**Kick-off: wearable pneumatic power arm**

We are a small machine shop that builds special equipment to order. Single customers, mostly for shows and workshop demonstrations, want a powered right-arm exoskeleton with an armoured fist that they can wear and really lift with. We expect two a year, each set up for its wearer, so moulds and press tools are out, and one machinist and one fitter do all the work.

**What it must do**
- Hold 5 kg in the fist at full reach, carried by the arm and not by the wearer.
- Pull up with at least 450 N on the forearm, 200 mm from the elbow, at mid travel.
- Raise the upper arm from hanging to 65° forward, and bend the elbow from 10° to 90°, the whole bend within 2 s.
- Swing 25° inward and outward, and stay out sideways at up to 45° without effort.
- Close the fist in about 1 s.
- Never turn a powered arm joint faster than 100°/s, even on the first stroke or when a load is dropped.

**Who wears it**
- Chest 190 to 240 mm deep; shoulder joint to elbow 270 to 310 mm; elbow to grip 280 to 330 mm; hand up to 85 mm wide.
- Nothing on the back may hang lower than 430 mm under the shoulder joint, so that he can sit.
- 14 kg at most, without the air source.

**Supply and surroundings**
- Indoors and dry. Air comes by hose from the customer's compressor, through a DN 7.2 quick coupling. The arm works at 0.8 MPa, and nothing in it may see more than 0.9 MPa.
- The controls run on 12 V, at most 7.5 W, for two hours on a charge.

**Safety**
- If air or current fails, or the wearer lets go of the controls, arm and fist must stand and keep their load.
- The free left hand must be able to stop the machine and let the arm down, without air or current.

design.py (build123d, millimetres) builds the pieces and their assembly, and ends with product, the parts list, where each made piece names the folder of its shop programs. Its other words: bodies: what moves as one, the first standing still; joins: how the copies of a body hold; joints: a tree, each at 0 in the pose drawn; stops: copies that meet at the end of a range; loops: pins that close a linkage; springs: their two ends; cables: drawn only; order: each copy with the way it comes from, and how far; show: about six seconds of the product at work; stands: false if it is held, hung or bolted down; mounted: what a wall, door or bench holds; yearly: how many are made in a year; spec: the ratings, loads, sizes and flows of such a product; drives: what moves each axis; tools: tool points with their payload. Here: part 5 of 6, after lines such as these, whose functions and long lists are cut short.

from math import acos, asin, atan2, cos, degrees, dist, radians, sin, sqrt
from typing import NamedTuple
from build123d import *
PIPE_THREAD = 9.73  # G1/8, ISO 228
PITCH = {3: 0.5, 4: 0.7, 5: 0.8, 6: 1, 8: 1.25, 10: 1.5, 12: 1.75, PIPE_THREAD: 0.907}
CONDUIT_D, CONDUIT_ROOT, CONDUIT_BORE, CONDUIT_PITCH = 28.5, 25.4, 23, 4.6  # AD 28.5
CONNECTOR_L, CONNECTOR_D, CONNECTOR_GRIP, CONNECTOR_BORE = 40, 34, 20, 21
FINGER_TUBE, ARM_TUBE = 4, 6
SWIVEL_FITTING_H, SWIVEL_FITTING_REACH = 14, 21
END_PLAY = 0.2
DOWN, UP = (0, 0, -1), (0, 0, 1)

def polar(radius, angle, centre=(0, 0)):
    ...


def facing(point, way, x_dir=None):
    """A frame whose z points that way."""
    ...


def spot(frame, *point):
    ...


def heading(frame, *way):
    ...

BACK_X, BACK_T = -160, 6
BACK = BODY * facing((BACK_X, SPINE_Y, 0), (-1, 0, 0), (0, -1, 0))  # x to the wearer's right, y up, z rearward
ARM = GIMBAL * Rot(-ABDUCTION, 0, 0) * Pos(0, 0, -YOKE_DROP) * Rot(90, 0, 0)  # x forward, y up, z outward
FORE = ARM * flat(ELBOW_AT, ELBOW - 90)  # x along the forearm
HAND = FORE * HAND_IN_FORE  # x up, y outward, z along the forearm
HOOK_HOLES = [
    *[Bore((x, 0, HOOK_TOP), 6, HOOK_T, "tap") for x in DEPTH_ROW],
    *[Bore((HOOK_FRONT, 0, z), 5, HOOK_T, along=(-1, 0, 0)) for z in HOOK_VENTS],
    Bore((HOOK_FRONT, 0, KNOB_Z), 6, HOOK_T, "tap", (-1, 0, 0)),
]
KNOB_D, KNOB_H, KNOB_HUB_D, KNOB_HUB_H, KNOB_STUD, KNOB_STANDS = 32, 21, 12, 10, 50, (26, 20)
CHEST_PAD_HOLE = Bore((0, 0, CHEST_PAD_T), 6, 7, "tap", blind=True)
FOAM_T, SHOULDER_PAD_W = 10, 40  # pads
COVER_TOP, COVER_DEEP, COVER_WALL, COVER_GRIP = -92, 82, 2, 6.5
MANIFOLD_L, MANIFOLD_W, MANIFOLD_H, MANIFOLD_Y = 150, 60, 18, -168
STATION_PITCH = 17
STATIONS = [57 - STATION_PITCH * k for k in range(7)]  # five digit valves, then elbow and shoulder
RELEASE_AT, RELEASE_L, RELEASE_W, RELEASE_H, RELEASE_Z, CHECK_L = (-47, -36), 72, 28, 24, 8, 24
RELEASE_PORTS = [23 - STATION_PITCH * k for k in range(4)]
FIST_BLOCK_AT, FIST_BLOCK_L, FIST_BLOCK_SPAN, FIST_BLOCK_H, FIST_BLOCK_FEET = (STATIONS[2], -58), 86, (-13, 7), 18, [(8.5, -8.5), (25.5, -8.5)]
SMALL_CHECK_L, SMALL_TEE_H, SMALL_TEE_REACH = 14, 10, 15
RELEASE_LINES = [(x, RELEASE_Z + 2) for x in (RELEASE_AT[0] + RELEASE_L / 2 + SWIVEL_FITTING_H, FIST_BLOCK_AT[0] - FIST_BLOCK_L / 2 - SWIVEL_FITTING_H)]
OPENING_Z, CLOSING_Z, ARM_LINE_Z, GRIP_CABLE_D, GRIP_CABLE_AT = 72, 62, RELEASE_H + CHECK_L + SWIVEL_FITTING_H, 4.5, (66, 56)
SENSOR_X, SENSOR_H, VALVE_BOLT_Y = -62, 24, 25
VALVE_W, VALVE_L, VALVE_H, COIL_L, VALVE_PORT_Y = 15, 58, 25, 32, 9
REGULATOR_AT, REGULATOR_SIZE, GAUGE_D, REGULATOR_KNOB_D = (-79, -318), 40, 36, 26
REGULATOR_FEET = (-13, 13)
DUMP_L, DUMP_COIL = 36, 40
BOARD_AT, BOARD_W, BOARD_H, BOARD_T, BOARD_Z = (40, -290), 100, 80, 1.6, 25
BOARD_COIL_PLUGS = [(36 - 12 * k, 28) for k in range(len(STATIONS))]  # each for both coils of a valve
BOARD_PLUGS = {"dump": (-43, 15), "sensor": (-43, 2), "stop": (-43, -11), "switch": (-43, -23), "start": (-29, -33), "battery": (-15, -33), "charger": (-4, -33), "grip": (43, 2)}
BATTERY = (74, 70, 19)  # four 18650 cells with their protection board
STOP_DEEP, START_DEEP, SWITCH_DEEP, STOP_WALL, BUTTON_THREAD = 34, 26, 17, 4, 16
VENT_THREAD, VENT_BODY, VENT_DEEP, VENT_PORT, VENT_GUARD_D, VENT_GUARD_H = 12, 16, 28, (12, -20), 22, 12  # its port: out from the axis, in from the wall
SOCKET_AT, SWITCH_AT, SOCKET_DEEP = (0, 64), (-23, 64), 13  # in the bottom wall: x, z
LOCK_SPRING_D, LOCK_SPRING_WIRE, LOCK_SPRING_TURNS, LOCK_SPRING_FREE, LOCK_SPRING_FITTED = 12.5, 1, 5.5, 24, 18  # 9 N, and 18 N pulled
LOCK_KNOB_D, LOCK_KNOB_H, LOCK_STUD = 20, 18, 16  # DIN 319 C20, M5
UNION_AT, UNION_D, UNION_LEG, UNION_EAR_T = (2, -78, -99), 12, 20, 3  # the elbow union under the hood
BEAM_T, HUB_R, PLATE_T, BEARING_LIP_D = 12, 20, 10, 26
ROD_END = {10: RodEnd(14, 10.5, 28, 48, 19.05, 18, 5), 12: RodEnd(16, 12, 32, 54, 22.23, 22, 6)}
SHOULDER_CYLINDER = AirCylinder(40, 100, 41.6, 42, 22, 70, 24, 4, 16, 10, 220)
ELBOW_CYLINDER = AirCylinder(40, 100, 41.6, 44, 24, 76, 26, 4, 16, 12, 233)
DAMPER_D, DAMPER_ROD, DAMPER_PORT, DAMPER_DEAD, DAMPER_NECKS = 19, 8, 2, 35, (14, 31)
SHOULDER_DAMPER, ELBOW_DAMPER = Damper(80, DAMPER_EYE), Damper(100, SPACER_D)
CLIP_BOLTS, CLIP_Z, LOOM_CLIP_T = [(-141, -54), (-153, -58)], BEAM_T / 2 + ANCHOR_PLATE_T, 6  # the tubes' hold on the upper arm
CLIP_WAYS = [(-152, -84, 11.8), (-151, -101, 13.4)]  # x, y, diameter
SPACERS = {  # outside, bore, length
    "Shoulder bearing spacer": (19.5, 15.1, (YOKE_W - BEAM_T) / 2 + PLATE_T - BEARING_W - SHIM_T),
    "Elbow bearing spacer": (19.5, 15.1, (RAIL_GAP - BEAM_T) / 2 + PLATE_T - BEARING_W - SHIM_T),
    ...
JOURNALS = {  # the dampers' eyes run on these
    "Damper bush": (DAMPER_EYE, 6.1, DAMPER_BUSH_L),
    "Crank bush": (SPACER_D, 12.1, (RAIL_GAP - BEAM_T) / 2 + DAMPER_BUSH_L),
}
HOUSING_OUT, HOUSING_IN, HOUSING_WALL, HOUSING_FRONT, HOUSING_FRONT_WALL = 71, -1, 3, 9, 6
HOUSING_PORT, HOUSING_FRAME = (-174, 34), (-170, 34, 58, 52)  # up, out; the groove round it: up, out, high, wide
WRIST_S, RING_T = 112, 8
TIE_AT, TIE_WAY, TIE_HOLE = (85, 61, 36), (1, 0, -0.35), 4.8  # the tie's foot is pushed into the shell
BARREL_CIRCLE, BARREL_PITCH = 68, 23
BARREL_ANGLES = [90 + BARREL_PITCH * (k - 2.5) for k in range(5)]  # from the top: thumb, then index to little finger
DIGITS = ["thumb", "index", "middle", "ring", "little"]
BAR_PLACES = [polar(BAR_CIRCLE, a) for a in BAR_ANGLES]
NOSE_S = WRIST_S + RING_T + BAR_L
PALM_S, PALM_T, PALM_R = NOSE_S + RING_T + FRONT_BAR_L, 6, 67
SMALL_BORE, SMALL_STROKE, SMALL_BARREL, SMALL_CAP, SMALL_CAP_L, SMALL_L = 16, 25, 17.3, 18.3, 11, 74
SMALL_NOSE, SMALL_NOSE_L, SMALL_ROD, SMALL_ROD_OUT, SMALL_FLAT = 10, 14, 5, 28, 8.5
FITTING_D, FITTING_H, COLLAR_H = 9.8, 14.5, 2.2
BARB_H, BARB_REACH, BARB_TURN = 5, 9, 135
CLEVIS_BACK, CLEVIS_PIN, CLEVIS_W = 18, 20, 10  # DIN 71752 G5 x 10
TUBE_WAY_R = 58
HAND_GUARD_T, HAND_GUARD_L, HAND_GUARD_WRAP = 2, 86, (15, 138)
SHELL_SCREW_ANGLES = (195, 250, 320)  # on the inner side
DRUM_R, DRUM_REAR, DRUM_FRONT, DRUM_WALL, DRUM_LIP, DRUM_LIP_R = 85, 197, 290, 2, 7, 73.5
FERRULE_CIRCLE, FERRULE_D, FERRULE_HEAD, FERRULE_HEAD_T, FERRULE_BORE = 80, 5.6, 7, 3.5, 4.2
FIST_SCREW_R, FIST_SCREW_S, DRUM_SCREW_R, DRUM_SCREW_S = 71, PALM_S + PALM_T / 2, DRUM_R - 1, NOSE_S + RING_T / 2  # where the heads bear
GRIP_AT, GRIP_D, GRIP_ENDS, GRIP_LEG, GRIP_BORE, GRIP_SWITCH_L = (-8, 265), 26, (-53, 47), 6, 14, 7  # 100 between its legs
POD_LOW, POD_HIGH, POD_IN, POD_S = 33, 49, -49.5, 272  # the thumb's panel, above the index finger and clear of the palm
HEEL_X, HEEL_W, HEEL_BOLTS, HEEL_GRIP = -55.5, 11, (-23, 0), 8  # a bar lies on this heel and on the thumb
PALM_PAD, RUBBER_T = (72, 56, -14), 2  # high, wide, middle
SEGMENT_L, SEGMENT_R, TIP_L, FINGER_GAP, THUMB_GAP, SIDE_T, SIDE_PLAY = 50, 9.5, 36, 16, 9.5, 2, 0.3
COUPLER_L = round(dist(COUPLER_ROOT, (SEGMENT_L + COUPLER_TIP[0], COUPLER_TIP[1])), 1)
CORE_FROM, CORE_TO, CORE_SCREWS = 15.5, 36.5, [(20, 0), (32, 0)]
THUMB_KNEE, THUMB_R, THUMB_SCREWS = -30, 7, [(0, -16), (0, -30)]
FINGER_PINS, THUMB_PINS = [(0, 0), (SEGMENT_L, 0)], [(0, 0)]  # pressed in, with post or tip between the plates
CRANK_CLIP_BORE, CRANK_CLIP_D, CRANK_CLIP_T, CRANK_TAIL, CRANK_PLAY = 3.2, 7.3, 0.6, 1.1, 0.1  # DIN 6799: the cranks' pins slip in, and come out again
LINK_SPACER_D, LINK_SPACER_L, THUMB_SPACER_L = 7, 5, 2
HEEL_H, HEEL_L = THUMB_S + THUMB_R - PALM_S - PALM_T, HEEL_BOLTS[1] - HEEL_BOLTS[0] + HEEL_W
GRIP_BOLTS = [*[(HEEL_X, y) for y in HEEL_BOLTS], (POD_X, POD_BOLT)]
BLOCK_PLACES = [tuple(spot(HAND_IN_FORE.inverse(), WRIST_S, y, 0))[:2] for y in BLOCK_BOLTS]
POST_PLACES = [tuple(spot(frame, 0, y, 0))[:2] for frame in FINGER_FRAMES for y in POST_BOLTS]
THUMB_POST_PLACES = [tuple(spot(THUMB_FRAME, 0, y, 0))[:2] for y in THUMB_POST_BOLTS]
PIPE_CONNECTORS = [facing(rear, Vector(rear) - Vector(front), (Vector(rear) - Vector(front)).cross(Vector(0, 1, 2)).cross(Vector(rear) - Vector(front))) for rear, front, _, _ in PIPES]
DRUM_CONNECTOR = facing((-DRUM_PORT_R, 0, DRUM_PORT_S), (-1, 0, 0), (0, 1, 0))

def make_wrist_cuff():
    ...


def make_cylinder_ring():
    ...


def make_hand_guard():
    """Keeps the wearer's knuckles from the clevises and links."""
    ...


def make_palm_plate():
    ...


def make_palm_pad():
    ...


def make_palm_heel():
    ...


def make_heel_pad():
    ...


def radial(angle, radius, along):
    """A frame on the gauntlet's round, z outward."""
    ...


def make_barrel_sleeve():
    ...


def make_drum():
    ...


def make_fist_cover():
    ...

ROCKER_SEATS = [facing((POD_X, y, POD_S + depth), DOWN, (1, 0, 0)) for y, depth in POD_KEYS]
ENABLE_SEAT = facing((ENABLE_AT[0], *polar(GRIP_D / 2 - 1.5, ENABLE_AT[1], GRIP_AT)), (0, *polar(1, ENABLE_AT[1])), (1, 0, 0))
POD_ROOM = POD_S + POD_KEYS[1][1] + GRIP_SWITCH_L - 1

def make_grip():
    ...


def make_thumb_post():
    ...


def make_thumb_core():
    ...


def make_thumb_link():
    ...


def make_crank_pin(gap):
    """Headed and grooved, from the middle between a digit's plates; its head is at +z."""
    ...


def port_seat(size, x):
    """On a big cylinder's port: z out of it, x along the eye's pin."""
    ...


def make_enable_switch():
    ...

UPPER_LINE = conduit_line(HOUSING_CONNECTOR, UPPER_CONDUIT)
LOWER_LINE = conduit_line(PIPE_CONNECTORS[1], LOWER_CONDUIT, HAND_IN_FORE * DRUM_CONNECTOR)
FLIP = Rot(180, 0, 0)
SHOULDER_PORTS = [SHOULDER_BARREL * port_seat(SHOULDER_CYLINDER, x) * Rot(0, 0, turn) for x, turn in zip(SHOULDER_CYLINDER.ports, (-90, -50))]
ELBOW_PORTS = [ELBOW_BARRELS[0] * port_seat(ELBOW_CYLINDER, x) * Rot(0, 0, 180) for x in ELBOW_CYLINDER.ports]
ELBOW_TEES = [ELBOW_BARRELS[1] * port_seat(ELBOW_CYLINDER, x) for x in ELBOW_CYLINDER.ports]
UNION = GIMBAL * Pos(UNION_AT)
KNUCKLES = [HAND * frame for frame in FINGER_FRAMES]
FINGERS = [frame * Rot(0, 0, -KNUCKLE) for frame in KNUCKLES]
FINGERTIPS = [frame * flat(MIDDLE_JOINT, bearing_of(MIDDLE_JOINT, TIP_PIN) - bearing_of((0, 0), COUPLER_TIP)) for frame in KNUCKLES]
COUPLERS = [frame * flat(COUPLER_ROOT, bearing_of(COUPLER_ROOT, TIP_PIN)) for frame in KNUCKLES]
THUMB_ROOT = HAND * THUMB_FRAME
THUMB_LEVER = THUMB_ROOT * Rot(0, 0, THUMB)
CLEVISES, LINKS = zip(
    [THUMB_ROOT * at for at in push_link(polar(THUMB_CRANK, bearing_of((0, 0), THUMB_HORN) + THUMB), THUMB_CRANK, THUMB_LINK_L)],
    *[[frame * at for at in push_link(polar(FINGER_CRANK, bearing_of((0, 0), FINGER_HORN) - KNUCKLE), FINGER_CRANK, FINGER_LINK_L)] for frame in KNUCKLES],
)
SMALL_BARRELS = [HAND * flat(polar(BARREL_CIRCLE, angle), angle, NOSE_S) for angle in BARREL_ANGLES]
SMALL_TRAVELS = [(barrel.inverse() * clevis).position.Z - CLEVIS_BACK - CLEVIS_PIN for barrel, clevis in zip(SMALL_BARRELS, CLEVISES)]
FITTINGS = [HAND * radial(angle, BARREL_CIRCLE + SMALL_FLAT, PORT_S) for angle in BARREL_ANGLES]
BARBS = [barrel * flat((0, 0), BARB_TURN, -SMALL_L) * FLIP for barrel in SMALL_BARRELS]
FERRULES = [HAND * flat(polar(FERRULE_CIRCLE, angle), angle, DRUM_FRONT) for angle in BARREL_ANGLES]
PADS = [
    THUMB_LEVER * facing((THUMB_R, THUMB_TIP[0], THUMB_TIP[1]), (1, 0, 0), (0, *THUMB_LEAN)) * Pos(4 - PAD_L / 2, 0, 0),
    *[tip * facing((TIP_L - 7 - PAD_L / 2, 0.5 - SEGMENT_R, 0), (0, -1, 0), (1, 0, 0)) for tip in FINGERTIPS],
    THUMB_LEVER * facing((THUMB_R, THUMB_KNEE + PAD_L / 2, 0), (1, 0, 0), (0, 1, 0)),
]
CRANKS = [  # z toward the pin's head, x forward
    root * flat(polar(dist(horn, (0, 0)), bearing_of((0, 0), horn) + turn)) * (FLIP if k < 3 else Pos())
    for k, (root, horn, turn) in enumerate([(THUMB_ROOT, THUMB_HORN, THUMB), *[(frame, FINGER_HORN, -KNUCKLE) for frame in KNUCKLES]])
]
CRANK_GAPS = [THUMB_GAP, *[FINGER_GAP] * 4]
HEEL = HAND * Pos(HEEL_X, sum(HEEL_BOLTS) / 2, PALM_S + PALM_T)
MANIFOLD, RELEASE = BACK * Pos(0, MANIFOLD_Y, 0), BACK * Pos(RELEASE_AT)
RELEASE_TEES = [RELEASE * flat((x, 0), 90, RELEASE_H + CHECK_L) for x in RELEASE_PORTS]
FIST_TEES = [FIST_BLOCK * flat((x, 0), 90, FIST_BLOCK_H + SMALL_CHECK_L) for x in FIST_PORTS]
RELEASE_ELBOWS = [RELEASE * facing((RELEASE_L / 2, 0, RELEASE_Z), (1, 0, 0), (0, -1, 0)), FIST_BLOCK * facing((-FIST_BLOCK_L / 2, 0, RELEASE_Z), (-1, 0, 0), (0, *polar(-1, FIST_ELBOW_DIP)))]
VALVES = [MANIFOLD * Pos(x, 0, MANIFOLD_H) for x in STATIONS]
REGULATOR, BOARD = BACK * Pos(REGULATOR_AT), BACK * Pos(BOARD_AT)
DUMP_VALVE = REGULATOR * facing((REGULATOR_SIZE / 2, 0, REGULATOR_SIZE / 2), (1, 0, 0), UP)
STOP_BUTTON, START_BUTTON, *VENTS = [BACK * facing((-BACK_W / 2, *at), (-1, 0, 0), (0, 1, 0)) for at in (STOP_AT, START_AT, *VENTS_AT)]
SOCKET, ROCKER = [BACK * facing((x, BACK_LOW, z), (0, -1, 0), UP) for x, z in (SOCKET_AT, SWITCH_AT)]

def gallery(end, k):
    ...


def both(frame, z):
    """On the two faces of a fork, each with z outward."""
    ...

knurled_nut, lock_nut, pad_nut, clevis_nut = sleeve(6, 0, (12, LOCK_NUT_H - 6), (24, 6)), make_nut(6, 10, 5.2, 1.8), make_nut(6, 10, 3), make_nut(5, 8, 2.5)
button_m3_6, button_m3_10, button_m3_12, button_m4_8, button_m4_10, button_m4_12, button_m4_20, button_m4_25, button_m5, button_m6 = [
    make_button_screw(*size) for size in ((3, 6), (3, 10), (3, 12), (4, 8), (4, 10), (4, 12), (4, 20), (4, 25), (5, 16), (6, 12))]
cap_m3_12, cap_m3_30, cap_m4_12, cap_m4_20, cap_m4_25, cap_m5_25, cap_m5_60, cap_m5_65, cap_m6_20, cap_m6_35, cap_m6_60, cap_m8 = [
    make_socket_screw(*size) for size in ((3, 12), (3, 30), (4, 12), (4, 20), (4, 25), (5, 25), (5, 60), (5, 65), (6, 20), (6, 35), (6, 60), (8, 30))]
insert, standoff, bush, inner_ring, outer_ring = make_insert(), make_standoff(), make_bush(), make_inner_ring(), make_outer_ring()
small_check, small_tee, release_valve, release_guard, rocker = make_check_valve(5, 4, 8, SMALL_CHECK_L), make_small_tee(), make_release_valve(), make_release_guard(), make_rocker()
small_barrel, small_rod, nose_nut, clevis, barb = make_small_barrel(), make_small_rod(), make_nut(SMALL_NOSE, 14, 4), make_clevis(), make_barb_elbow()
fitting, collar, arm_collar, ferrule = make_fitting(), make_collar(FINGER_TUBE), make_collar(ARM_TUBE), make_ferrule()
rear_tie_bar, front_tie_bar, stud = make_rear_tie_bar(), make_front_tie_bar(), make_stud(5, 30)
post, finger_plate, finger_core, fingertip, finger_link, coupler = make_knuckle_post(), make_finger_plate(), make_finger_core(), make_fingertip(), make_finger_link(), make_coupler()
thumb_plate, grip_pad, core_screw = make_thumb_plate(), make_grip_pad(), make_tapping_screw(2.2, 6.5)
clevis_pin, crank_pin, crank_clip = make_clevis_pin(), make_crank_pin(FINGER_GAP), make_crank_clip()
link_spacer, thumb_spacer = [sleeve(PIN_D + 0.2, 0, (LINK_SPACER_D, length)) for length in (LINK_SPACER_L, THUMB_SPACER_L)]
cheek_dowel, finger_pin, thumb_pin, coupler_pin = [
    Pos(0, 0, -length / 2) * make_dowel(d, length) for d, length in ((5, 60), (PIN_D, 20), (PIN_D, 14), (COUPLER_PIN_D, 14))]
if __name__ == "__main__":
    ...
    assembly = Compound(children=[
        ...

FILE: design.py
        *[HAND * Pos(*at, WRIST_S + RING_T) * cap_m6_20 for at in BLOCK_PLACES],  # Wrist screw
        HAND * Pos(0, 0, WRIST_S + (RING_T - FOAM_T) / 2) * make_wrist_cuff(),  # Wrist cuff-1
        *[HAND * Pos(*at, WRIST_S + RING_T) * rear_tie_bar for at in BAR_PLACES],  # Rear tie bar
        *[HAND * Pos(*at, NOSE_S + RING_T) * front_tie_bar for at in BAR_PLACES],  # Front tie bar
        *[HAND * Pos(*at, NOSE_S + RING_T / 2 + 15) * stud for at in BAR_PLACES],  # Tie stud
        *[HAND * Pos(at) * end * button_m5 for end in (Pos(0, 0, WRIST_S) * FLIP, Pos(0, 0, PALM_S + PALM_T)) for at in BAR_PLACES],  # Tie screw
        HAND * Pos(0, 0, NOSE_S) * make_cylinder_ring(),  # Cylinder ring-1
        HAND * Pos(0, 0, NOSE_S + HAND_GUARD_L / 2) * make_hand_guard(),  # Hand guard-1
        *[at * small_barrel for at in SMALL_BARRELS],  # Digit cylinder
        *[at * Pos(0, 0, travel) * small_rod for at, travel in zip(SMALL_BARRELS, SMALL_TRAVELS)],  # Digit piston rod
        *[at * Pos(0, 0, RING_T) * nose_nut for at in SMALL_BARRELS],  # Nose nut
        *[at * clevis for at in CLEVISES],  # Clevis
        *[at * facing((-CLEVIS_PIN, 0, 0), (-1, 0, 0), UP) * clevis_nut for at in CLEVISES],  # Clevis jam nut
        *[at * clevis_pin for at in CLEVISES],  # Clevis pin
        *[at * barb for at in BARBS],  # Barb elbow
        *[at * fitting for at in FITTINGS],  # Push-in fitting
        *[at * Pos(0, 0, FITTING_H) * collar for at in FITTINGS],  # Fitting collar
        HAND * make_barrel_sleeve(),  # Barrel sleeve-1
        HAND * make_drum(),  # Drum-1
        *[HAND * radial(angle, DRUM_SCREW_R, DRUM_SCREW_S) * button_m3_12 for angle in SHELL_SCREW_ANGLES],  # Drum screw
        *[at * ferrule for at in FERRULES],  # Ferrule
        HAND * make_fist_cover(),  # Fist cover-1
        *[HAND * radial(angle, FIST_SCREW_R, FIST_SCREW_S) * button_m3_10 for angle in SHELL_SCREW_ANGLES],  # Fist screw
        HAND * Pos(0, 0, PALM_S) * make_palm_plate(),  # Palm plate-1
        HAND * Pos(0, PALM_PAD[2], PALM_S + PALM_T) * make_palm_pad(),  # Palm pad-1
        HAND * make_grip(),  # Grip-1
        *[HAND * Pos(*at, PALM_S) * insert for at in GRIP_BOLTS],  # Grip insert
        HAND * Pos(*GRIP_BOLTS[-1], PALM_S + PALM_T) * button_m4_12,  # Grip screw-1
        HEEL * make_palm_heel(),  # Palm heel-1
        *[HAND * Pos(*at, PALM_S + PALM_T + HEEL_GRIP) * cap_m4_20 for at in GRIP_BOLTS[:-1]],  # Heel screw
        HEEL * Pos(0, 0, HEEL_H) * make_heel_pad(),  # Heel pad-1
        HAND * ENABLE_SEAT * make_enable_switch(),  # Enabling switch-1
        HAND * ROCKER_SEATS[0] * rocker,  # Arm rocker-1
        HAND * ROCKER_SEATS[1] * rocker,  # Fist rocker-1
        *[at * post for at in KNUCKLES],  # Knuckle post
        *[HAND * Pos(*at, PALM_S) * FLIP * cap_m4_12 for at in POST_PLACES],  # Post screw
        *[at * Pos(0, 0, z) * finger_plate for at in FINGERS for z in (FINGER_GAP / 2, -FINGER_GAP / 2 - SIDE_T)],  # Finger plate
        *[at * finger_core for at in FINGERS],  # Finger core
        *[face * core_screw for at in FINGERS for hole in CORE_SCREWS for face in both(at * Pos(hole), FINGER_GAP / 2 + SIDE_T)],  # Finger screw
        *[at * Pos(pin) * finger_pin for at in FINGERS for pin in FINGER_PINS],  # Finger pin
        *[at * fingertip for at in FINGERTIPS],  # Fingertip
        *[at * coupler for at in COUPLERS],  # Coupler
        *[at * Pos(x, 0, 0) * coupler_pin for at in COUPLERS for x in (0, COUPLER_L)],  # Coupler pin
        *[at * finger_link for at in LINKS[1:]],  # Finger link
        THUMB_ROOT * make_thumb_post(),  # Thumb post-1
        *[HAND * Pos(*at, PALM_S) * FLIP * cap_m3_12 for at in THUMB_POST_PLACES],  # Thumb post screw
        *[THUMB_LEVER * Pos(0, 0, z) * thumb_plate for z in (THUMB_GAP / 2, -THUMB_GAP / 2 - SIDE_T)],  # Thumb plate
        THUMB_LEVER * make_thumb_core(),  # Thumb core-1
        *[face * core_screw for hole in THUMB_SCREWS for face in both(THUMB_LEVER * Pos(hole), THUMB_GAP / 2 + SIDE_T)],  # Thumb screw
        *[THUMB_LEVER * Pos(pin) * thumb_pin for pin in THUMB_PINS],  # Thumb pin
        LINKS[0] * make_thumb_link(),  # Thumb link-1
        CRANKS[0] * make_crank_pin(THUMB_GAP),  # Thumb crank pin-1
        *[at * thumb_spacer for at in both(CRANKS[0], THUMB_GAP / 2 - THUMB_SPACER_L - END_PLAY)],  # Thumb link spacer
        *[at * crank_pin for at in CRANKS[1:]],  # Finger crank pin
        *[side * link_spacer for at in CRANKS[1:] for side in both(at, FINGER_GAP / 2 - LINK_SPACER_L - END_PLAY)],  # Link spacer
        *[at * Pos(0, 0, -gap / 2 - SIDE_T - CRANK_PLAY) * crank_clip for at, gap in zip(CRANKS, CRANK_GAPS)],  # Crank clip
        *[at * grip_pad for at in PADS],  # Grip pad
    ])


# ---------------------------------------------------------------- tubes and wires

RED, BLACK = "#f0281e plastic", "black plastic"


def listed(vector):
    return [round(value, 7) for value in vector]


def leg(body, frame, *points):
    """Stations of a tube on one body; a point of six numbers carries its direction."""
    return [(body, spot(frame, *point[:3]), heading(frame, *point[3:]) if point[3:] else None) for point in points]


def out_of(body, frame, depth=5):
    """Straight out of a fitting's mouth, which looks along z."""
    return leg(body, frame, (0, 0, -depth, *UP), (0, 0, 1, *UP))


def backward(stations):
    return [(body, at, way and -way) for body, at, way in stations[::-1]]


def into(body, frame, depth=5):
    return backward(out_of(body, frame, depth))


def aimed(stations):
    """Gives each station without a direction that of the arc through it and its neighbours."""
    done = []
    for k, (body, at, way) in enumerate(stations):
        before, after = at - stations[max(k - 1, 0)][1], stations[min(k + 1, len(stations) - 1)][1] - at
        done.append((body, at, (way or (before * after.length**2 + after * before.length**2 if before.length and after.length else before + after)).normalized()))
    return done


def beside(stations, radius, angle):
    """One tube of a bundle, which lies at that radius and angle round its middle line."""
    done, across = [], Vector(UP)
    for body, at, way in aimed(stations):
        across = (across - way * across.dot(way)).normalized()
        u, v = polar(radius, angle)
        done.append((body, at + across * u + way.cross(across) * v, way))
    return done


def follow(body, frame, line, steps):
    return leg(body, frame, *[(*(line @ (k / steps)), *(line % (k / steps))) for k in range(steps + 1)])


def cable(d, finish, stations):
    return {"d": d, "finish": finish, "through": [[body, listed(at), listed(way)] for body, at, way in aimed(stations)]}


def leg_mouth(port, way=1):
    return port * facing((way * SWIVEL_FITTING_REACH, 0, SWIVEL_FITTING_H), (way, 0, 0))


def from_valve(k, side, height, comb):
    """From a valve's upper or lower port through the comb at x = comb."""
    x, y = STATIONS[k], MANIFOLD_Y + side * VALVE_PORT_Y
    mouth = MANIFOLD_H + VALVE_H + COLLAR_H
    rise = ((x + comb) / 2, y + height - mouth + abs(comb - x) / 2, height, comb - x, 50, 0)
    return out_of("frame", BACK * Pos(x, y, mouth - 1)) + leg("frame", BACK, rise, *[(comb, COVER_TOP + along, z, 0, 1, 0) for z in [height if k < 5 else ARM_LINE_Z] for along in (-5, 3)])


def board_plug(at):
    return leg("frame", BOARD * Pos(*at, BOARD_Z + BOARD_T), (0, 0, 9, *DOWN), (0, 0, 0, *DOWN))


def in_hand(*points):
    """Stations in the gauntlet as (radius, angle, along)."""
    return leg("forearm", HAND, *[(*polar(radius, angle), along) for radius, angle, along in points])


# From the comb to the clip on the upper arm both bundles hang in a slack loop, long enough for every pose of the shoulder.
# The front lines then run down between the cylinders, round under the elbow's pin and over the forearm to the five front ports.
def through_clip(k):
    return leg("upper arm", ARM, *[(*CLIP_WAYS[k][:2], z, *UP) for z in (BEAM_T / 2 - 2, CLIP_Z + LOOM_CLIP_T + 1)])


FRONT_SLACK = (
    leg("frame", BACK, (76, -16, 74, 1, 0.1, 0), (116, -52, 74), (128, -130, 68), (128, -235, 58), (140, -296, 50), (170, -304, 42))
    + leg("upper arm", ARM, (-198, -262, -118), (-186, -170, -92), (-168, -112, -60), (-155, -89, -28))
    + through_clip(0)
)
REAR_OF_SHOULDER = leg("upper arm", ARM, (-161, -76, 38), (-184, -50, 57), (-176, -55, 76), (-150, -71, 77), (-123, -85, 71), (-90, -103, 64))
WIDE_LOOP = leg("upper arm", ARM, (-165, -79, 40), (-204, -75, 58), (-202, -93, 78), (-166, -103, 80), (-120, -104, 72), (-90, -112, 62))
FRONT_LOOM = (
    FRONT_SLACK + REAR_OF_SHOULDER + leg("upper arm", ARM, (-77, -135, 58), (-72, -190, 58), (-64, -232, 55), (-66, -266, 55))
    + leg("forearm", FORE, (-27, -26, 54.5), (-14, -50, 53), (20, -54, 52), (46, -38, 50), (47, -8, 48), (50, 21, 46), (60, 44, 40), (71, 57, 39), (*TIE_AT, *TIE_WAY))
)
FANS = [
    [(42, 80, 109), (67, 66, 146), (92, 56, 170), (93, 57, 192)],
    [(39, 88, 115), (64, 92, 165), (64, 92, 191)],
    [(25, 102, 123), (22, 108, 170), (21, 106, 193)],
    [(12, 113, 122), (-8, 114, 166), (-21, 108, 191)],
    [(8, 112, 120), (-20, 110, 158), (-52, 99, 186)],
]
# The rear lines lie round the grip's cable, through both conduits into the drum.
CONDUIT_END = follow("upper arm", ARM, UPPER_LINE, 9)
REAR_LOOM = (
    leg("frame", BACK, (80, -22, 57, 1, 0, 0), (108, -58, 57), (114, -140, 54), (115, -235, 44), (130, -296, 36), (162, -304, 28))
    + leg("upper arm", ARM, (-184, -262, -122), (-171, -178, -96), (-157, -131, -62), (-152, -106, -28)) + through_clip(1)
    + leg("upper arm", ARM, (-155, -96, 36), (-161, -86, 55), (-148, -85, 70), (-120, -95, 69), (-93, -93, 62), (-79, -90, 41), (-77, -101, 21), (-67, -121, 13.5), (-43, -134, 12.5, 1, -0.45, 0),
          (-20, -150, 19), (HOUSING_FRONT - 3, *HOUSING_PORT, 1, 0, 0))
    + CONDUIT_END + into("forearm", FORE * PIPE_CONNECTORS[0] * Pos(0, 0, CONNECTOR_L), CONNECTOR_L + 20)
    + leg("forearm", FORE, (52, 22, 63), (82, 20, 46), (96, 1, 35), (85, -19, 35), (64, -33, 48))
    + leg("forearm", FORE * PIPE_CONNECTORS[1], (0, 0, -70, *UP)) + follow("forearm", FORE, LOWER_LINE, 14) + leg("forearm", HAND * DRUM_CONNECTOR, (0, 0, -4, *DOWN))
)
# Each comes out of the drum again, loops over the fist and goes back through its ferrule to a rear port.
FIST_LOOPS = [
    [(-68, -21, 241, 0.1, -1, 0), (-49, -56, 239), (0, -74, 236), (38, -59, 236), (61, -36, 243.5), (78, -31, 250), (92, -20, 265), (90, -2, 284), (83, 14, 305, -0.2, 0.3, 1), (75, 29, 319, -0.5, 1, 0)],
    [(-67, 16, 262), (-64, 21, 290), (-63.5, 21, 320), (-57, 30, 349), (-29, 52, 379), (9, 78, 386), (33, 86, 364), (41, 78, 326)],
    [(-67, 11.5, 262), (-64, 16.5, 290), (-64, 16.5, 320), (-62, 24, 351), (-50, 45, 379), (-25, 74, 388), (-2, 90, 365), (10, 87, 330)],
    [(-68, 7, 262), (-64.5, 12, 290), (-64.5, 12, 320), (-69, 19, 347), (-67, 40, 373), (-54, 62, 380), (-36, 82, 362), (-21, 86, 329)],
    [(-69, 1, 262, 0, 0.1, 1), (-84, 6, 277, -1, 0.3, 0.3), (-99, 20, 290), (-96, 40, 313), (-74, 56, 325), (-55, 66, 315)],
]


def digit_port(k, front):
    """A valve's upper port shuts the digit, through its tee on the fist's release block: a finger by its cylinder's rear port, the thumb by its front one."""
    if front == (DIGITS[k] == "thumb"):
        return out_of("frame", small_mouth(k, 1))
    return from_valve(k, -1, OPENING_Z, STATIONS[k]) + leg("frame", BACK, (STATIONS[k], FIST_BLOCK_AT[1] + SMALL_TEE_REACH, OPENING_Z, 0, 1, 0))


def small_mouth(k, way):
    return FIST_TEES[k] * facing((way * SMALL_TEE_REACH, 0, SMALL_TEE_H), (way, 0, 0))


def front_line(k):
    loom = beside(FRONT_LOOM, 3.5, 72 * k)
    if k == 4:
        loom[len(FRONT_SLACK):len(FRONT_SLACK) + len(WIDE_LOOP)] = WIDE_LOOP
    return cable(FINGER_TUBE, RED, digit_port(k, True) + loom + leg("forearm", HAND, *FANS[k]) + into("forearm", FITTINGS[k] * Pos(0, 0, FITTING_H + COLLAR_H - 1)))


def rear_line(k):
    angle, way = BARREL_ANGLES[k], BARREL_ANGLES[k] + BARREL_PITCH / 2
    ring = leg("forearm", HAND * Pos(polar(TUBE_WAY_R, way)), (0, 0, NOSE_S + RING_T + 2, *DOWN), (0, 0, NOSE_S - 2, *DOWN))
    barb = leg("forearm", BARBS[k], (BARB_REACH + 13, 0, BARB_H - 13, *UP), (BARB_REACH, 0, BARB_H, -1, 0, 0))
    ferrule = leg("forearm", FERRULES[k], (0, 0, FERRULE_HEAD_T + 1, *DOWN), (0, 0, -DRUM_LIP - 1, *DOWN))
    return cable(FINGER_TUBE, RED, digit_port(k, False) + beside(REAR_LOOM, 4.3, 72 * k) + leg("forearm", HAND, *FIST_LOOPS[k]) + ferrule + in_hand((73, angle + 9, 255)) + ring + barb)


def to_tee(n):
    """The arm's n-th line, from its valve to its tee on the release block."""
    return cable(ARM_TUBE, RED, from_valve(5 + n // 2, -1 if n % 2 else 1, 68 + 5 * (n % 2), RELEASE_AT[0] + RELEASE_PORTS[n]) + into("frame", leg_mouth(RELEASE_TEES[n], -1)))


def from_tee(n, *points):
    return out_of("frame", leg_mouth(RELEASE_TEES[n])) + leg("frame", BACK, (RELEASE_AT[0] + RELEASE_PORTS[n] + 24 + 4 * n, 8 + 8 * n, ARM_LINE_Z, 1, 0.15, 0), *points)


def coil_lead(k, end):
    """From a valve's lower coil (end -1) to its plug; the upper coil's lead comes back over the valves, between their ports."""
    x, (plug_x, plug_y), tip, over = STATIONS[k], BOARD_COIL_PLUGS[k], VALVE_L / 2 + COIL_L, VALVE_H + 5
    back = [(STATION_PITCH / 4, tip + 8, VALVE_H - 2, 0.6, 0, 1), *[(STATION_PITCH / 2, y, over, 0, -1, 0) for y in (tip, -VALVE_L / 2)]] if end > 0 else []
    start = leg("frame", VALVES[k], (0, end * tip, VALVE_H / 2 + 4, 0, end, 0), *back)
    return cable(2, BLACK, start + leg("frame", BACK, ((x + 3 * (BOARD_AT[0] + plug_x)) / 4, -247, 45 + 2 * end)) + board_plug((plug_x + 1.25 * end, plug_y)))


def release_line(n, *points):
    """From a release block through the comb and under the coils to its hand valve."""
    x, z = RELEASE_LINES[n]
    through = leg("frame", BACK, *[(x, COVER_TOP + y, z, 0, -1, 0) for y in (3, -4)], *points)
    return cable(ARM_TUBE, RED, out_of("frame", leg_mouth(RELEASE_ELBOWS[n])) + through + into("frame", VENTS[n] * facing((VENT_PORT[0], 0, VENT_PORT[1]), (1, 0, 0))))


GRIP_END = leg("forearm", HAND, (GRIP_ENDS[0] - GRIP_LEG, *GRIP_AT, 1, 0, 0), (GRIP_ENDS[0], *GRIP_AT, 1, 0, 0))
GRIP_CORES = [(seat, 360 * k / count) for seat, count in ((ENABLE_SEAT, 2), *[(seat, 5) for seat in ROCKER_SEATS]) for k in range(count)]


def switch_lead(n):
    """A core of the grip's cable, along the bar's bore to a switch's pin: two to the enabling switch, a common and four to each rocker."""
    seat, angle = GRIP_CORES[n]
    lane, (x, y, z) = polar(1.6, 30 * n, polar(2.5, 40, GRIP_AT)), seat.position
    along = [(GRIP_ENDS[0], *polar(1.6, 30 * n, GRIP_AT), 1, 0, 0), (x - 8, *lane, 1, 0, 0)]
    if z > POD_S:
        spread = polar(1.5, 51 * n)[0]
        along += [(x + spread, GRIP_AT[0] - 3, POD_S, 0, -2, 5), (x + spread, GRIP_AT[0] - 10, POD_ROOM + 5, 0, -1, 0.3)]
    return cable(0.8, RED if angle else BLACK, leg("forearm", HAND, *along) + leg("forearm", HAND * seat, (*polar(2, angle), -GRIP_SWITCH_L, *UP)))


CABLES = [
    *[front_line(k) for k in range(5)],
    *[rear_line(k) for k in range(5)],
    cable(CONDUIT_D - 1.5, BLACK, CONDUIT_END[-1:] + into("forearm", FORE * PIPE_CONNECTORS[0] * Pos(0, 0, CONNECTOR_L))),
    *[cable(FINGER_TUBE, RED, from_valve(k, 1, CLOSING_Z, STATIONS[k]) + into("frame", small_mouth(k, -1))) for k in range(5)],
    *[to_tee(n) for n in range(4)],

    cable(ARM_TUBE, RED, from_tee(0, (72, 6, 80), (122, -36, 87), (136, -130, 82), (140, -235, 72), (154, -292, 62), (182, -292, 52))
          + leg("upper arm", ARM, (-206, -236, -112), (-186, -130, -108), (-164, -62, -92)) + into("elbow barrel 2", leg_mouth(ELBOW_TEES[0], -1))),
    cable(ARM_TUBE, RED, from_tee(1, (74, 14, 80), (129, -32, 90), (143, -130, 86), (148, -245, 76), (160, -322, 60), (186, -338, 42))
          + leg("upper arm", ARM, (-176, -312, -118), (-160, -236, -104), (-146, -198, -78)) + into("elbow barrel 2", leg_mouth(ELBOW_TEES[1], -1))),
    *[cable(ARM_TUBE, RED, out_of("elbow barrel 2", leg_mouth(tee)) + into("elbow barrel 1", leg_mouth(port))) for tee, port in zip(ELBOW_TEES, ELBOW_PORTS)],
    cable(ARM_TUBE, RED, from_tee(2, (50, 40, 52), (84, 62, 8), (122, 62, -18), (160, 34, -40), (196, 44, -52)) + leg("yoke", ARM, (-95, 24, 0), (-62, 22, 40), (0, 22, 44), (50, 14, 45), (81, -17, 48))
          + leg("upper arm", ARM, (80, -63, 55), (52, -80, 64), (16, -72, 72, -1, 0.1, 0)) + into("shoulder barrel", leg_mouth(SHOULDER_PORTS[1]))),
    cable(ARM_TUBE, RED, from_tee(3, (50, 48, 54), (84, 70, 10), (124, 70, -16), (162, 42, -37), (196, 52, -49)) + leg("yoke", ARM, (-98, 32, 2), (-64, 25, 49), (-18, 10, 54))
          + into("yoke", UNION * Pos(0, 0, UNION_LEG + COLLAR_H))),
    cable(ARM_TUBE, RED, out_of("yoke", UNION * facing((UNION_LEG + COLLAR_H, 0, 0), (1, 0, 0))) + leg("yoke", ARM, (55, -56, 53))
          + leg("upper arm", ARM, (79, -82, 55), (59, -103, 56, -1, 0, 0), (17, -100, 59, -1, 0, 0), (-3, -121, 59, 0, -1, 0), (-2.5, -200, 50)) + into("shoulder barrel", leg_mouth(SHOULDER_PORTS[0]))),
    cable(ARM_TUBE, RED, out_of("frame", DUMP_VALVE * facing((0, -11, DUMP_L / 2), (0, -1, 0))) + leg("frame", BACK, (-50, -262, 16), (-80, -228, 10)) + into("frame", leg_mouth(gallery(-1, 0)))),
    release_line(0, (-22, -121, 10, -1, 0, 0), (-58, -121, 11, -1, -0.1, 0.1), (-81, -144, 24, -0.15, -1, 0.4)),
    release_line(1, (-54, -113, 13, -1, -0.1, 0.3), (-77, -118, 34), (-82, -146, 59)),
    cable(GRIP_CABLE_D, BLACK, backward(board_plug(BOARD_PLUGS["grip"])) + leg("frame", BACK, (83, -270, 57, 0, 1, 0), (80, -160, 58), *[(GRIP_CABLE_AT[0], COVER_TOP + y, GRIP_CABLE_AT[1], 0, 1, 0) for y in (-8, 3, 50)])
          + aimed(REAR_LOOM) + GRIP_END),
    *[switch_lead(n) for n in range(len(GRIP_CORES))],
    *[coil_lead(k, end) for k in range(len(STATIONS)) for end in (-1, 1)],
    cable(2, BLACK, leg("frame", DUMP_VALVE, (DUMP_COIL, 0, DUMP_L / 2, 1, 0, 0)) + leg("frame", BACK, (-34, -308, 68, 0.5, 1, 0), (-12, -282, 52)) + board_plug(BOARD_PLUGS["dump"])),
    cable(2.5, BLACK, leg("frame", MANIFOLD, (SENSOR_X, 0, MANIFOLD_H + SENSOR_H, *UP)) + leg("frame", BACK, (-62, -180, 58, 0, -1, 0), (-52, -240, 56), (-14, -283, 48, 1, -0.6, 0)) + board_plug(BOARD_PLUGS["sensor"])),
    # The cover's four leads lie in loops, so that it lifts 150 off the plate with their plugs in; its two tubes are first pulled from their elbows, outside it.
    cable(2.5, BLACK, leg("frame", STOP_BUTTON, (0, 0, -STOP_DEEP, *DOWN)) + leg("frame", BACK, (-35, -238, 62), (40, -240, 68), (72, -260, 68), (50, -286, 68), (10, -298, 58)) + board_plug(BOARD_PLUGS["stop"])),
    cable(3, BLACK, leg("frame", START_BUTTON, (0, 0, -START_DEEP, *DOWN)) + leg("frame", BACK, (-45, -262, 68), (0, -226, 74), (50, -230, 74), (80, -262, 74), (58, -298, 74), (20, -314, 62)) + board_plug(BOARD_PLUGS["start"])),
    cable(2.5, BLACK, leg("frame", ROCKER, (3.5, 0, -SWITCH_DEEP, *DOWN)) + leg("frame", BACK, (-22, -280, 67), (-2, -252, 62), (34, -254, 60), (42, -278, 58), (14, -304, 53)) + board_plug(BOARD_PLUGS["switch"])),
    cable(2.5, BLACK, leg("frame", BOARD, (-20, -BATTERY[1] / 2, 9, 0, -1, 0)) + leg("frame", BACK, (21, -338, 22, *UP), (23, -341, 38, *UP), (24, -332, 47, 0, 1, 0)) + board_plug(BOARD_PLUGS["battery"])),
    cable(2.5, BLACK, leg("frame", SOCKET, (0, 0, -SOCKET_DEEP, *DOWN)) + leg("frame", BACK, (-12, -305, 70), (0, -262, 74), (36, -256, 74), (66, -286, 64), (70, -314, 62), (48, -324, 56)) + board_plug(BOARD_PLUGS["charger"])),
]

# ---------------------------------------------------------------- parts list


def copies(name, *numbers):
    return [f"{name}-{n}" for n in numbers]


def every(name, count):
    return copies(name, *range(1, count + 1))


def made(material, finish, *names):
    return {name: {"folder": name.lower().replace(" ", "_"), "material": material, "finish": finish} for name in names}


def standard(code, *names, **more):
    return {name: {"bought": code, **more} for name in names}


def thread(male, d, pitch, start, end):
    return {"male": male, "d": d, "pitch": pitch, "from": listed(start), "to": listed(end)}


def unit(name, material, finish, grams, *threads):
    return {"bought": name, "material": material, "finish": finish, "grams": grams, **({"threads": list(threads)} if threads else {})}


def pipe_port(frame):
    return thread(False, PIPE_THREAD, PITCH[PIPE_THREAD], spot(frame, 0, 0, 0), spot(frame, 0, 0, -8))


def big_cylinder(name, size, title, barrel_grams, rod_grams, eye_grams, ball_grams):
    end, pitch = ROD_END[size.thread], PITCH[size.thread]
    eye = f"rod end M{size.thread}, male, right-hand, bore {size.thread}"
    return {
        f"{name} cylinder": unit(title, "aluminium", "aluminium", barrel_grams, *[pipe_port(port_seat(size, x)) for x in size.ports]),
        f"{name} piston rod": unit(title, "steel", "chrome", rod_grams, thread(False, size.thread, pitch, (size.rod_tip - end.screwed_in - 2, 0, 0), (size.rod_tip, 0, 0))),
        f"{name} rod end": unit(eye, "zinc steel", "zinc steel", eye_grams, thread(True, size.thread, pitch, (-end.reach, 0, 0), (end.screwed_in + 11 - end.reach, 0, 0))),
        f"{name} rod end ball": unit(eye, "bearing steel", "chrome", ball_grams),
    }


def oil_damper(name, size, rate, tube_grams, rod_grams):
    title = f"oil damper {DAMPER_ROD}/{DAMPER_D}, stroke {size.stroke}, {rate} N s/mm both ways, 2000 N, with floating piston and PTFE-lined eyes"
    return {f"{name} damper": unit(title, "steel", BLACK_METAL, tube_grams), f"{name} damper rod": unit(title, "steel", "blackened steel", rod_grams)}


ALUMINIUM, BLACK_METAL, ARMOUR = "aluminium 6061-T6", "black paint", "#2a2a2c plastic"
PIPE_STUD = thread(True, PIPE_THREAD, PITCH[PIPE_THREAD], (0, 0, 0), (0, 0, -6))
SMALL_STUD = thread(True, 5, PITCH[5], (0, 0, 0), (0, 0, -4))
DIGIT_CYLINDER = "double-acting air cylinder 16 x 25, M5 ports, 0.9 MPa"
STOP_UNIT = "emergency stop button 16 mm, 30 mm head, twist release, 1 NC"
START_UNIT = "flush push button 16 mm, momentary, 1 NO 2 A, with 12 V ring lamp"
VENT_UNIT = "2/2 push-button air valve, normally shut, M12 panel neck with guard collar, 6 mm push-in port, 1 MPa"
FITTING_UNIT, UNION_UNIT = "push-in restrictor fitting M5 for 4 mm tube, 0.25 orifice", "push-in elbow union for 6 mm tube, with screw ear"
PIECES = {
    **made(ALUMINIUM, BLACK_METAL, "Back plate", "Hook root", "Shoulder hook", "Mast", "Shoulder beam", "Swivel link", "Yoke block", "Outer cheek", "Inner cheek", "Lock housing", "Palm plate", "Knuckle post", "Thumb post"),
    **made(ALUMINIUM, "aluminium", "Manifold", "Release block", "Fist release block", "Beam", "Elbow beam", "Beam splice", "Anchor plate", "Outer rail", "Inner rail", "Rail block", "Wrist ring", "Cylinder ring",
           "Gimbal cap", "Pin cap", "Guard post", "Rear tie bar", "Front tie bar", "Ferrule", *SPACERS),
    **made("alloy steel 42CrMo4", "steel", "Swivel pin", "Flexion pin", "Elbow pin", "Horn pin", "Foot pin", "Thrust washer"),
    **made("alloy steel 42CrMo4", "blackened steel", "Abduction pin", "Lock bolt"),
    **made("mild steel S235", "blackened steel", "Lock sector"),
    **made("aluminium 5052-H32", "aluminium", "Housing bracket", "Swivel plate"),
    **made("aluminium 5052-H32", BLACK_METAL, "Elbow guard"),
    **made("steel DC01", "blackened steel", "Finger plate", "Thumb plate"),
    **made("stainless steel 304", "stainless steel", "Finger link", "Thumb link", "Coupler", "Cuff runner", *JOURNALS),
    **made("PA6", BLACK, "Chest pad"),
    **made("PETG", ARMOUR, "Hood", "Rear hood", "Housing"),
    **made("PA12", ARMOUR, "Forearm shell", "Barrel sleeve", "Drum", "Fist cover"),
    **made("PA12", BLACK, "Back cover", "Tube comb", "Battery clamp", "Arm cuff", "Loom clip", "Hand guard", "Grip", "Palm heel", "Finger core", "Fingertip", "Thumb core"),
    **made("foam", "black foam", "Back pad", "Shoulder pad", "Chest cushion", "Cuff liner", "Elbow pad", "Wrist cuff"),
    **made("rubber NBR", "black rubber", "Palm pad", "Heel pad", "Grip pad"),
    **made("FR4", "green plastic", "Control board"),
    **standard("ISO10642 M4x12", "Manifold screw", "Regulator screw", "Release block screw"),
    **standard("ISO10642 M4x25", "Elbow guard screw"),
    **standard("ISO10642 M5x12", "Sector screw"),
    **standard("ISO10642 M6x14", "Pin screw"),
    **standard("ISO10642 M6x16", "Depth screw", "Anchor plate screw"),
    **standard("ISO10642 M6x20", "Mast screw", "Anchor screw", "Splice screw", "Length screw"),
    **standard("ISO10642 M6x25", "Hook screw"),
    **standard("ISO10642 M6x35", "Elbow stop screw"),
    **standard("ISO10642 M8x20", "Gimbal screw"),
    **standard("ISO7380 M3x6", "Board screw"),
    **standard("ISO7380 M3x10", "Fist screw"),
    **standard("ISO7380 M3x12", "Drum screw"),
    **standard("ISO7380 M4x8", "Clamp screw", "Comb screw", "Housing screw", finish="stainless steel"),
    **standard("ISO7380 M4x10", "Shell screw", finish="stainless steel"),
    **standard("ISO7380 M4x12", "Grip screw", "Loom clip screw"),
    **standard("ISO7380 M4x20", "Guard post screw", "Cuff screw"),
    **standard("ISO7380 M4x25", "Bracket screw"),
    **standard("ISO7380 M5x16", "Tie screw"),
    **standard("ISO7380 M6x12", "Eye screw", finish="blackened steel"),
    **standard("ISO7380 M6x35", "Damper screw"),
    **standard("ISO4762 M3x12", "Thumb post screw"),
    **standard("ISO4762 M3x30", "Valve screw"),
    **standard("ISO4762 M4x12", "Cover screw", "Post screw"),
    **standard("ISO4762 M4x20", "Hood screw", "Heel screw", finish="blackened steel"),
    **standard("ISO4762 M4x25", "Fist block screw"),
    **standard("ISO4762 M4x55", "Shell side screw", finish="stainless steel"),
    **standard("ISO4762 M5x25", "Rear hood screw", finish="blackened steel"),
    **standard("ISO4762 M5x60", "Cheek screw"),
    **standard("ISO4762 M5x65", "Long cheek screw"),
    **standard("ISO4762 M6x20", "Wrist screw", "Rest screw"),
    **standard("ISO4762 M6x35", "Rail screw"),
    **standard("ISO4762 M6x60", "Shoulder stop screw"),
    **standard("ISO4762 M8x30", "Beam screw"),
    **standard("ISO4762 M10x40", "Shoulder crank bolt"),
    **standard("ISO4762 M12x90", "Elbow crank bolt"),
    **standard("ISO4026 M6x10", "Gimbal set screw"),
    **standard("TAPPING 2.2x6.5", "Finger screw", "Thumb screw", "Trim screw"),
    **standard("TAPPING 2.9x9.5", "Union screw"),
    **standard("ROD M5x30", "Tie stud"),
    **standard("ROD M5x16", "Lock stud"),
    **standard("ISO4032 M6", "Anchor nut"),
    **standard("ISO7040 M6", "Hook nut"),
    **standard("ISO7040 M10", "Shoulder crank nut"),
    **standard("ISO4035 M5", "Clevis jam nut"),
    **standard("ISO4035 M6", "Pad jam nut", finish="blackened steel"),
    **standard("ISO4035 M10", "Shoulder jam nut"),
    **standard("ISO4035 M12", "Elbow jam nut", "Elbow crank nut"),
    **standard("DIN466 M6", "Knurled lock nut", finish="blackened steel"),
    **standard("CLINCH M4", "Clinch nut"),
    **standard("ISO7089 M6", "Rail washer"),
    **standard("ISO7089 M10", "Crank washer"),
    **standard("INSERT M4x6", "Cuff insert", "Grip insert"),
    **standard("ISO2338 3x14", "Coupler pin"),
    **standard("ISO2338 4x14", "Thumb pin"),
    **standard("ISO2338 4x20", "Finger pin"),
    **standard("ISO2338 5x60", "Cheek dowel"),
    **standard("ISO2338 10x35", "Swivel stop"),
    **standard("BEARING 6002", "Bearing outer ring", "Bearing inner ring"),
    **standard("SWITCH rocker", "Main switch"),
    **standard("JACK 5.5x2.1", "Charge socket"),
    **standard("ISO4035 M8x1", "Socket nut"),
    **dict.fromkeys(["Swivel bush", "Abduction bush"], unit("flanged sintered bush 20 x 26 x 15, flange 32 x 3", "sintered bronze", "bronze", 27)),
    "Eye washer": unit("large washer ISO7093 M6, 18 x 1.6", "zinc steel", "zinc steel", 2.8),
    "Standoff": unit("brass board pillar M3 x 25, male-female", "brass", "brass", 5.6,
                     thread(True, 3, PITCH[3], (0, 0, 0), (0, 0, -BACK_T)), thread(False, 3, PITCH[3], (0, 0, BOARD_Z), (0, 0, BOARD_Z - 8))),
    "Star knob": unit("star knob 32, M6x50 stud, DIN 6336", "PA6", BLACK, 20, thread(True, 6, PITCH[6], (0, 0, 0), (0, 0, -KNOB_STUD))),
    "Hip belt": unit("webbing hip belt 50 x 1200 with side-release buckle and adjusters", "fabric", "black fabric", 110),
    "Side strap": unit("webbing strap 25 x 600 with ladder lock", "fabric", "black fabric", 25),
    "Shoulder buffer": unit("polyurethane sleeve 95 Shore A, 22 x 16 x 39", "TPU", "black rubber", 9),
    "Extension buffer": unit("polyurethane sleeve 95 Shore A, 22 x 16 x 33.5", "TPU", "black rubber", 8),
    "Buffer": unit("polyurethane sleeve 95 Shore A, 22 x 16 x 13", "TPU", "black rubber", 3),
    "Bearing shim": unit("shim ring DIN 988, 15 x 21, 0.1 to 1 thick", "steel", "steel", 0.7),
    "Friction washer": unit("hardened support washer DIN 988, 20 x 28 x 2", "spring steel", "steel", 4.7),
    "Disc spring": unit("disc spring DIN 2093 B 40, 40 x 20.4 x 1.5, free height 2.65", "spring steel", "blackened steel", 11),
    "Lock spring": unit(f"compression spring DIN 2098, wire {LOCK_SPRING_WIRE}, mean diameter {LOCK_SPRING_D}, free length {LOCK_SPRING_FREE}, ground ends", "spring steel", "steel", 1.3),
    "Lock knob": unit("ball knob DIN 319 C20, M5, black", "PA6", BLACK, 5, thread(False, 5, PITCH[5], (0, 0, 0), (0, 0, LOCK_STUD / 2 + 2))),
    "Finger crank pin": unit("headed pin 4, grip 20, with groove for DIN 6799 clip", "stainless steel", "stainless steel", 2.4),
    "Thumb crank pin": unit("headed pin 4, grip 13.5, with groove for DIN 6799 clip", "stainless steel", "stainless steel", 1.8),
    "Crank clip": {**unit("E-clip DIN 6799, 3.2", "spring steel", "blackened steel", 0.1), "flexible": True},
    "Link spacer": unit("nylon spacer 4.2 x 7 x 5", "PA6", BLACK, 0.15),
    "Thumb link spacer": unit("nylon spacer 4.2 x 7 x 2", "PA6", BLACK, 0.06),
    "Cuff strap": unit("hook-and-loop strap 25 x 450", "fabric", "black fabric", 10),
    "Cable tie": unit("nylon tie with fir-tree foot, 3.6 wide, for a 4.8 hole", "PA6", BLACK, 0.6),
    **big_cylinder("Shoulder", SHOULDER_CYLINDER, "double-acting air cylinder 40 x 100, short type with rear eye and rod tapped M10, G1/8 ports, 0.9 MPa", 325, 280, 39, 17),
    **big_cylinder("Elbow", ELBOW_CYLINDER, "double-acting air cylinder 40 x 100, short type with rear eye and rod tapped M12, G1/8 ports, 0.9 MPa", 340, 290, 59, 26),
    **oil_damper("Shoulder", SHOULDER_DAMPER, 16, 105, 55),
    **oil_damper("Elbow", ELBOW_DAMPER, 20, 120, 65),
    "Digit cylinder": unit(DIGIT_CYLINDER, "stainless steel", "stainless steel", 34, thread(True, SMALL_NOSE, 1, (0, 0, 0), (0, 0, SMALL_NOSE_L)),
                           thread(False, 5, PITCH[5], (SMALL_FLAT, 0, -SMALL_CAP_L / 2), (SMALL_FLAT - 5, 0, -SMALL_CAP_L / 2)), thread(False, 5, PITCH[5], (0, 0, -SMALL_L), (0, 0, 5 - SMALL_L))),
    "Digit piston rod": unit(DIGIT_CYLINDER, "stainless steel", "stainless steel", 20, thread(True, SMALL_ROD, PITCH[5], (0, 0, SMALL_ROD_OUT - 14), (0, 0, SMALL_ROD_OUT))),
    "Nose nut": unit("cylinder nose nut M10 x 1, 14 across flats", "brass", "nickel", 3, thread(False, SMALL_NOSE, 1, (0, 0, 0), (0, 0, 4))),
    "Clevis": unit("clevis DIN 71752 G5 x 10", "zinc steel", "zinc steel", 10, thread(False, SMALL_ROD, PITCH[5], (-CLEVIS_PIN, 0, 0), (-CLEVIS_PIN / 2, 0, 0))),
    "Clevis pin": unit("folding spring bolt ES 5 x 10 for DIN 71752", "spring steel", "zinc steel", 2.7),
    "Push-in fitting": unit(FITTING_UNIT, "brass", BLACK, 4, SMALL_STUD),
    "Fitting collar": unit(FITTING_UNIT, "acetal", "#3838b0 plastic", 0.2),
    "Barb elbow": unit("miniature restrictor barb elbow M5 for 4 mm tube, 0.25 orifice", "brass", "nickel", 2.5, thread(True, 5, PITCH[5], (0, 0, 0), (0, 0, -3.5))),
    "Union": unit(UNION_UNIT, "brass", "nickel", 18),
    "Union collar": unit(UNION_UNIT, "acetal", "#3838b0 plastic", 0.3),
    "Flow control": unit("banjo flow control G1/8 that throttles both ways, single ring for 6 mm tube", "brass", "nickel", 18, PIPE_STUD),
    "Branch tee": unit("banjo flow control G1/8 that throttles both ways, double ring for 6 mm tube", "brass", "nickel", 20, PIPE_STUD),
    "Release tee": unit("push-in branch tee G1/8 for 6 mm tube", "brass", "nickel", 15, PIPE_STUD),
    **dict.fromkeys(["Inlet elbow", "Release elbow"], unit("push-in elbow G1/8 for 6 mm tube", "brass", "nickel", 12, PIPE_STUD)),
    "Release check valve": unit("check valve G1/8, female to male, 1 MPa", "brass", "nickel", 20, PIPE_STUD, pipe_port(Pos(0, 0, CHECK_L))),
    "Digit check valve": unit("check valve M5, female to male, 1 MPa", "brass", "nickel", 6, SMALL_STUD, thread(False, 5, PITCH[5], (0, 0, SMALL_CHECK_L), (0, 0, SMALL_CHECK_L - 6))),
    "Digit tee": unit("push-in branch tee M5 for 4 mm tube", "brass", "nickel", 7, SMALL_STUD),
    "Release valve": unit(VENT_UNIT, "aluminium", "aluminium", 20, thread(True, VENT_THREAD, 1, (0, 0, -COVER_WALL), (0, 0, 5))),
    "Release valve collar": unit(VENT_UNIT, "aluminium", "yellow paint", 5, thread(False, VENT_THREAD, 1, (0, 0, 0), (0, 0, 4))),
    "Silencer": unit("sintered bronze silencer G1/8", "sintered bronze", "bronze", 7, PIPE_STUD),
    "Port plug": unit("socket screw plug G1/8", "brass", "brass", 3, PIPE_STUD),
    "Relief valve": unit("pressure relief valve G1/8, 0.9 MPa", "brass", "brass", 16, PIPE_STUD),
    "Pressure sensor": unit("pressure sensor M5, 0 to 1 MPa, 5 V", "stainless steel", "stainless steel", 14, thread(True, 5, PITCH[5], (0, 0, 0), (0, 0, -5))),
    "Digit valve": unit("5/3 closed-centre solenoid valve for manifolds with manual release, 4 mm push-in ports, 12 V 0.55 W", "aluminium", "grey plastic", 68),
    "Arm valve": unit("5/3 closed-centre solenoid valve for manifolds with manual release, 6 mm push-in ports, 12 V 0.55 W", "aluminium", "grey plastic", 68),
    "Dump valve": unit("3/2 solenoid dump valve, normally venting, G1/8 stud, 6 mm push-in port, 12 V 1.5 W", "aluminium", "grey plastic", 60, PIPE_STUD),
    "Regulator": unit("filter regulator with gauge and drain, 5 um, G1/8, 0.05 to 0.85 MPa", "aluminium", "grey plastic", 170,
                      *[thread(False, 4, PITCH[4], (x, 0, 0), (x, 0, 8)) for x in REGULATOR_FEET],
                      *[pipe_port(facing((end * REGULATOR_SIZE / 2, 0, REGULATOR_SIZE / 2), (end, 0, 0))) for end in (-1, 1)]),
    "Air plug": unit("quick coupling plug DN 7.2, G1/8", "brass", "brass", 15, PIPE_STUD),
    "Battery": unit("lithium iron phosphate battery pack 4S 12.8 V 1.5 Ah with protection board and thermistor", "PVC", "blue plastic", 185),
    "Stop button": unit(STOP_UNIT, "PA6", "red plastic", 16, thread(True, 16, 1, (0, 0, -0.5), (0, 0, -9.5))),
    "Stop button ring": unit(STOP_UNIT, "PA6", "grey plastic", 1.5, thread(False, 16, 1, (0, 0, -COVER_WALL), (0, 0, -COVER_WALL - 4))),
    "Start button": unit(START_UNIT, "stainless steel", "stainless steel", 16, thread(True, BUTTON_THREAD, 1, (0, 0, 0), (0, 0, -15))),
    "Start button nut": unit(START_UNIT, "brass", "nickel", 2.4, thread(False, BUTTON_THREAD, 1, (0, 0, 0), (0, 0, 3))),
    "Enabling switch": unit("miniature three-position enabling switch, off-on-off, 24 V 1 A", "PA6", "yellow plastic", 2),
    **dict.fromkeys(["Arm rocker", "Fist rocker"], unit("miniature four-way navigation switch 7 mm, common and four contacts, 24 V 50 mA", "PA6", "grey plastic", 1.5)),
    "Conduit connector": unit("push-fit connector with 25 mm spigot for corrugated conduit AD 28.5", "PA6", BLACK, 19),
    "Upper conduit": {**unit("corrugated conduit hose AD 28.5, 440 long", "PA6", BLACK, 36), "flexible": True},
    "Lower conduit": {**unit("corrugated conduit hose AD 28.5, 600 long", "PA6", BLACK, 49), "flexible": True},
}
for name, hole in (("Shoulder hook", HOOK_HOLES[-1]), ("Chest pad", CHEST_PAD_HOLE)):
    PIECES[name]["threads"] = [thread(False, hole.d, PITCH[hole.d], hole.at, Vector(hole.at) + Vector(hole.along) * hole.depth)]

# ---------------------------------------------------------------- bodies, joins and joints

FINGER_NAMES = DIGITS[1:]
GRIP_CONTROLS, CRANK_PINS = ["Enabling switch-1", "Arm rocker-1", "Fist rocker-1"], ["Thumb crank pin-1", *every("Finger crank pin", 4)]


def finger_copies(name, k, count):
    """Finger k's copies of a piece that each finger has count of."""
    return copies(name, *range(count * k + 1, count * (k + 1) + 1))


BODIES = {
    "frame": ["Back plate-1"],
    "swivel link": ["Swivel link-1", *every("Swivel bush", 2), "Swivel stop-1", "Rear hood-1", *every("Rear hood screw", 4), "Abduction pin-1", "Gimbal cap-2", "Gimbal screw-2",
                    "Gimbal set screw-2", "Friction washer-1", "Disc spring-1", "Swivel plate-1", "Lock sector-1", *every("Sector screw", 2), "Rest spacer-1", "Rest screw-1", "Buffer-3"],
    "yoke": ["Yoke block-1", *every("Abduction bush", 2), "Outer cheek-1", "Inner cheek-1", *every("Cheek screw", 2), *every("Cheek dowel", 2), "Hood-1", *every("Hood screw", 2),
             "Union-1", *every("Union collar", 2), "Union screw-1", "Shoulder stop spacer-1", "Shoulder buffer-1", *every("Shoulder stop screw", 2), *every("Crank washer", 2),
             "Extension stop spacer-1", "Extension buffer-1", "Damper bush-3", "Lock housing-1", *every("Long cheek screw", 2), "Lock spring-1",
             "Shoulder crank bolt-1", "Shoulder crank nut-1", "Shoulder rod end ball-1", *copies("Bearing outer ring", 1, 2)],
    "lock bolt": ["Lock bolt-1", "Lock stud-1", "Lock knob-1"],
    "upper arm": ["Beam-1", "Elbow beam-1", "Beam splice-1", *every("Splice screw", 3), *every("Length screw", 3), "Foot pin-1",
                  "Flexion pin-1", "Elbow pin-1", "Horn pin-1", *every("Bearing inner ring", 4), *every("Shoulder bearing spacer", 2), *every("Elbow bearing spacer", 2), *every("Bearing shim", 4),
                  "Horn spacer-1", "Inner horn spacer-1", *every("Pin cap", 2), *every("Pin screw", 2), *every("Eye washer", 5), *every("Eye screw", 3), "Elbow guard-1", *every("Elbow guard screw", 2),
                  "Elbow pad-1", *every("Guard spacer", 2), "Loom clip-1", *every("Loom clip screw", 2),
                  *every("Damper bush", 2), "Damper spacer-1", "Damper screw-1", "Anchor plate-1", *every("Anchor plate screw", 2), "Anchor screw-1", "Anchor nut-1",
                  "Housing bracket-1", *every("Clinch nut", 4), *every("Bracket screw", 2), "Guard post-1", "Guard post screw-1", "Housing-1", *every("Housing screw", 3), "Conduit connector-1", "Upper conduit-1"],
    "cuff": ["Arm cuff-1", "Cuff liner-1", "Cuff strap-1", *every("Cuff insert", 2), *every("Cuff runner", 2), *every("Cuff screw", 2)],
    "shoulder barrel": ["Shoulder cylinder-1", *copies("Flow control", 1, 2)],
    "shoulder rod": ["Shoulder piston rod-1", "Shoulder jam nut-1", "Shoulder rod end-1"],
    "elbow barrel 1": ["Elbow cylinder-1", *copies("Flow control", 3, 4)],
    "elbow barrel 2": ["Elbow cylinder-2", *every("Branch tee", 2)],
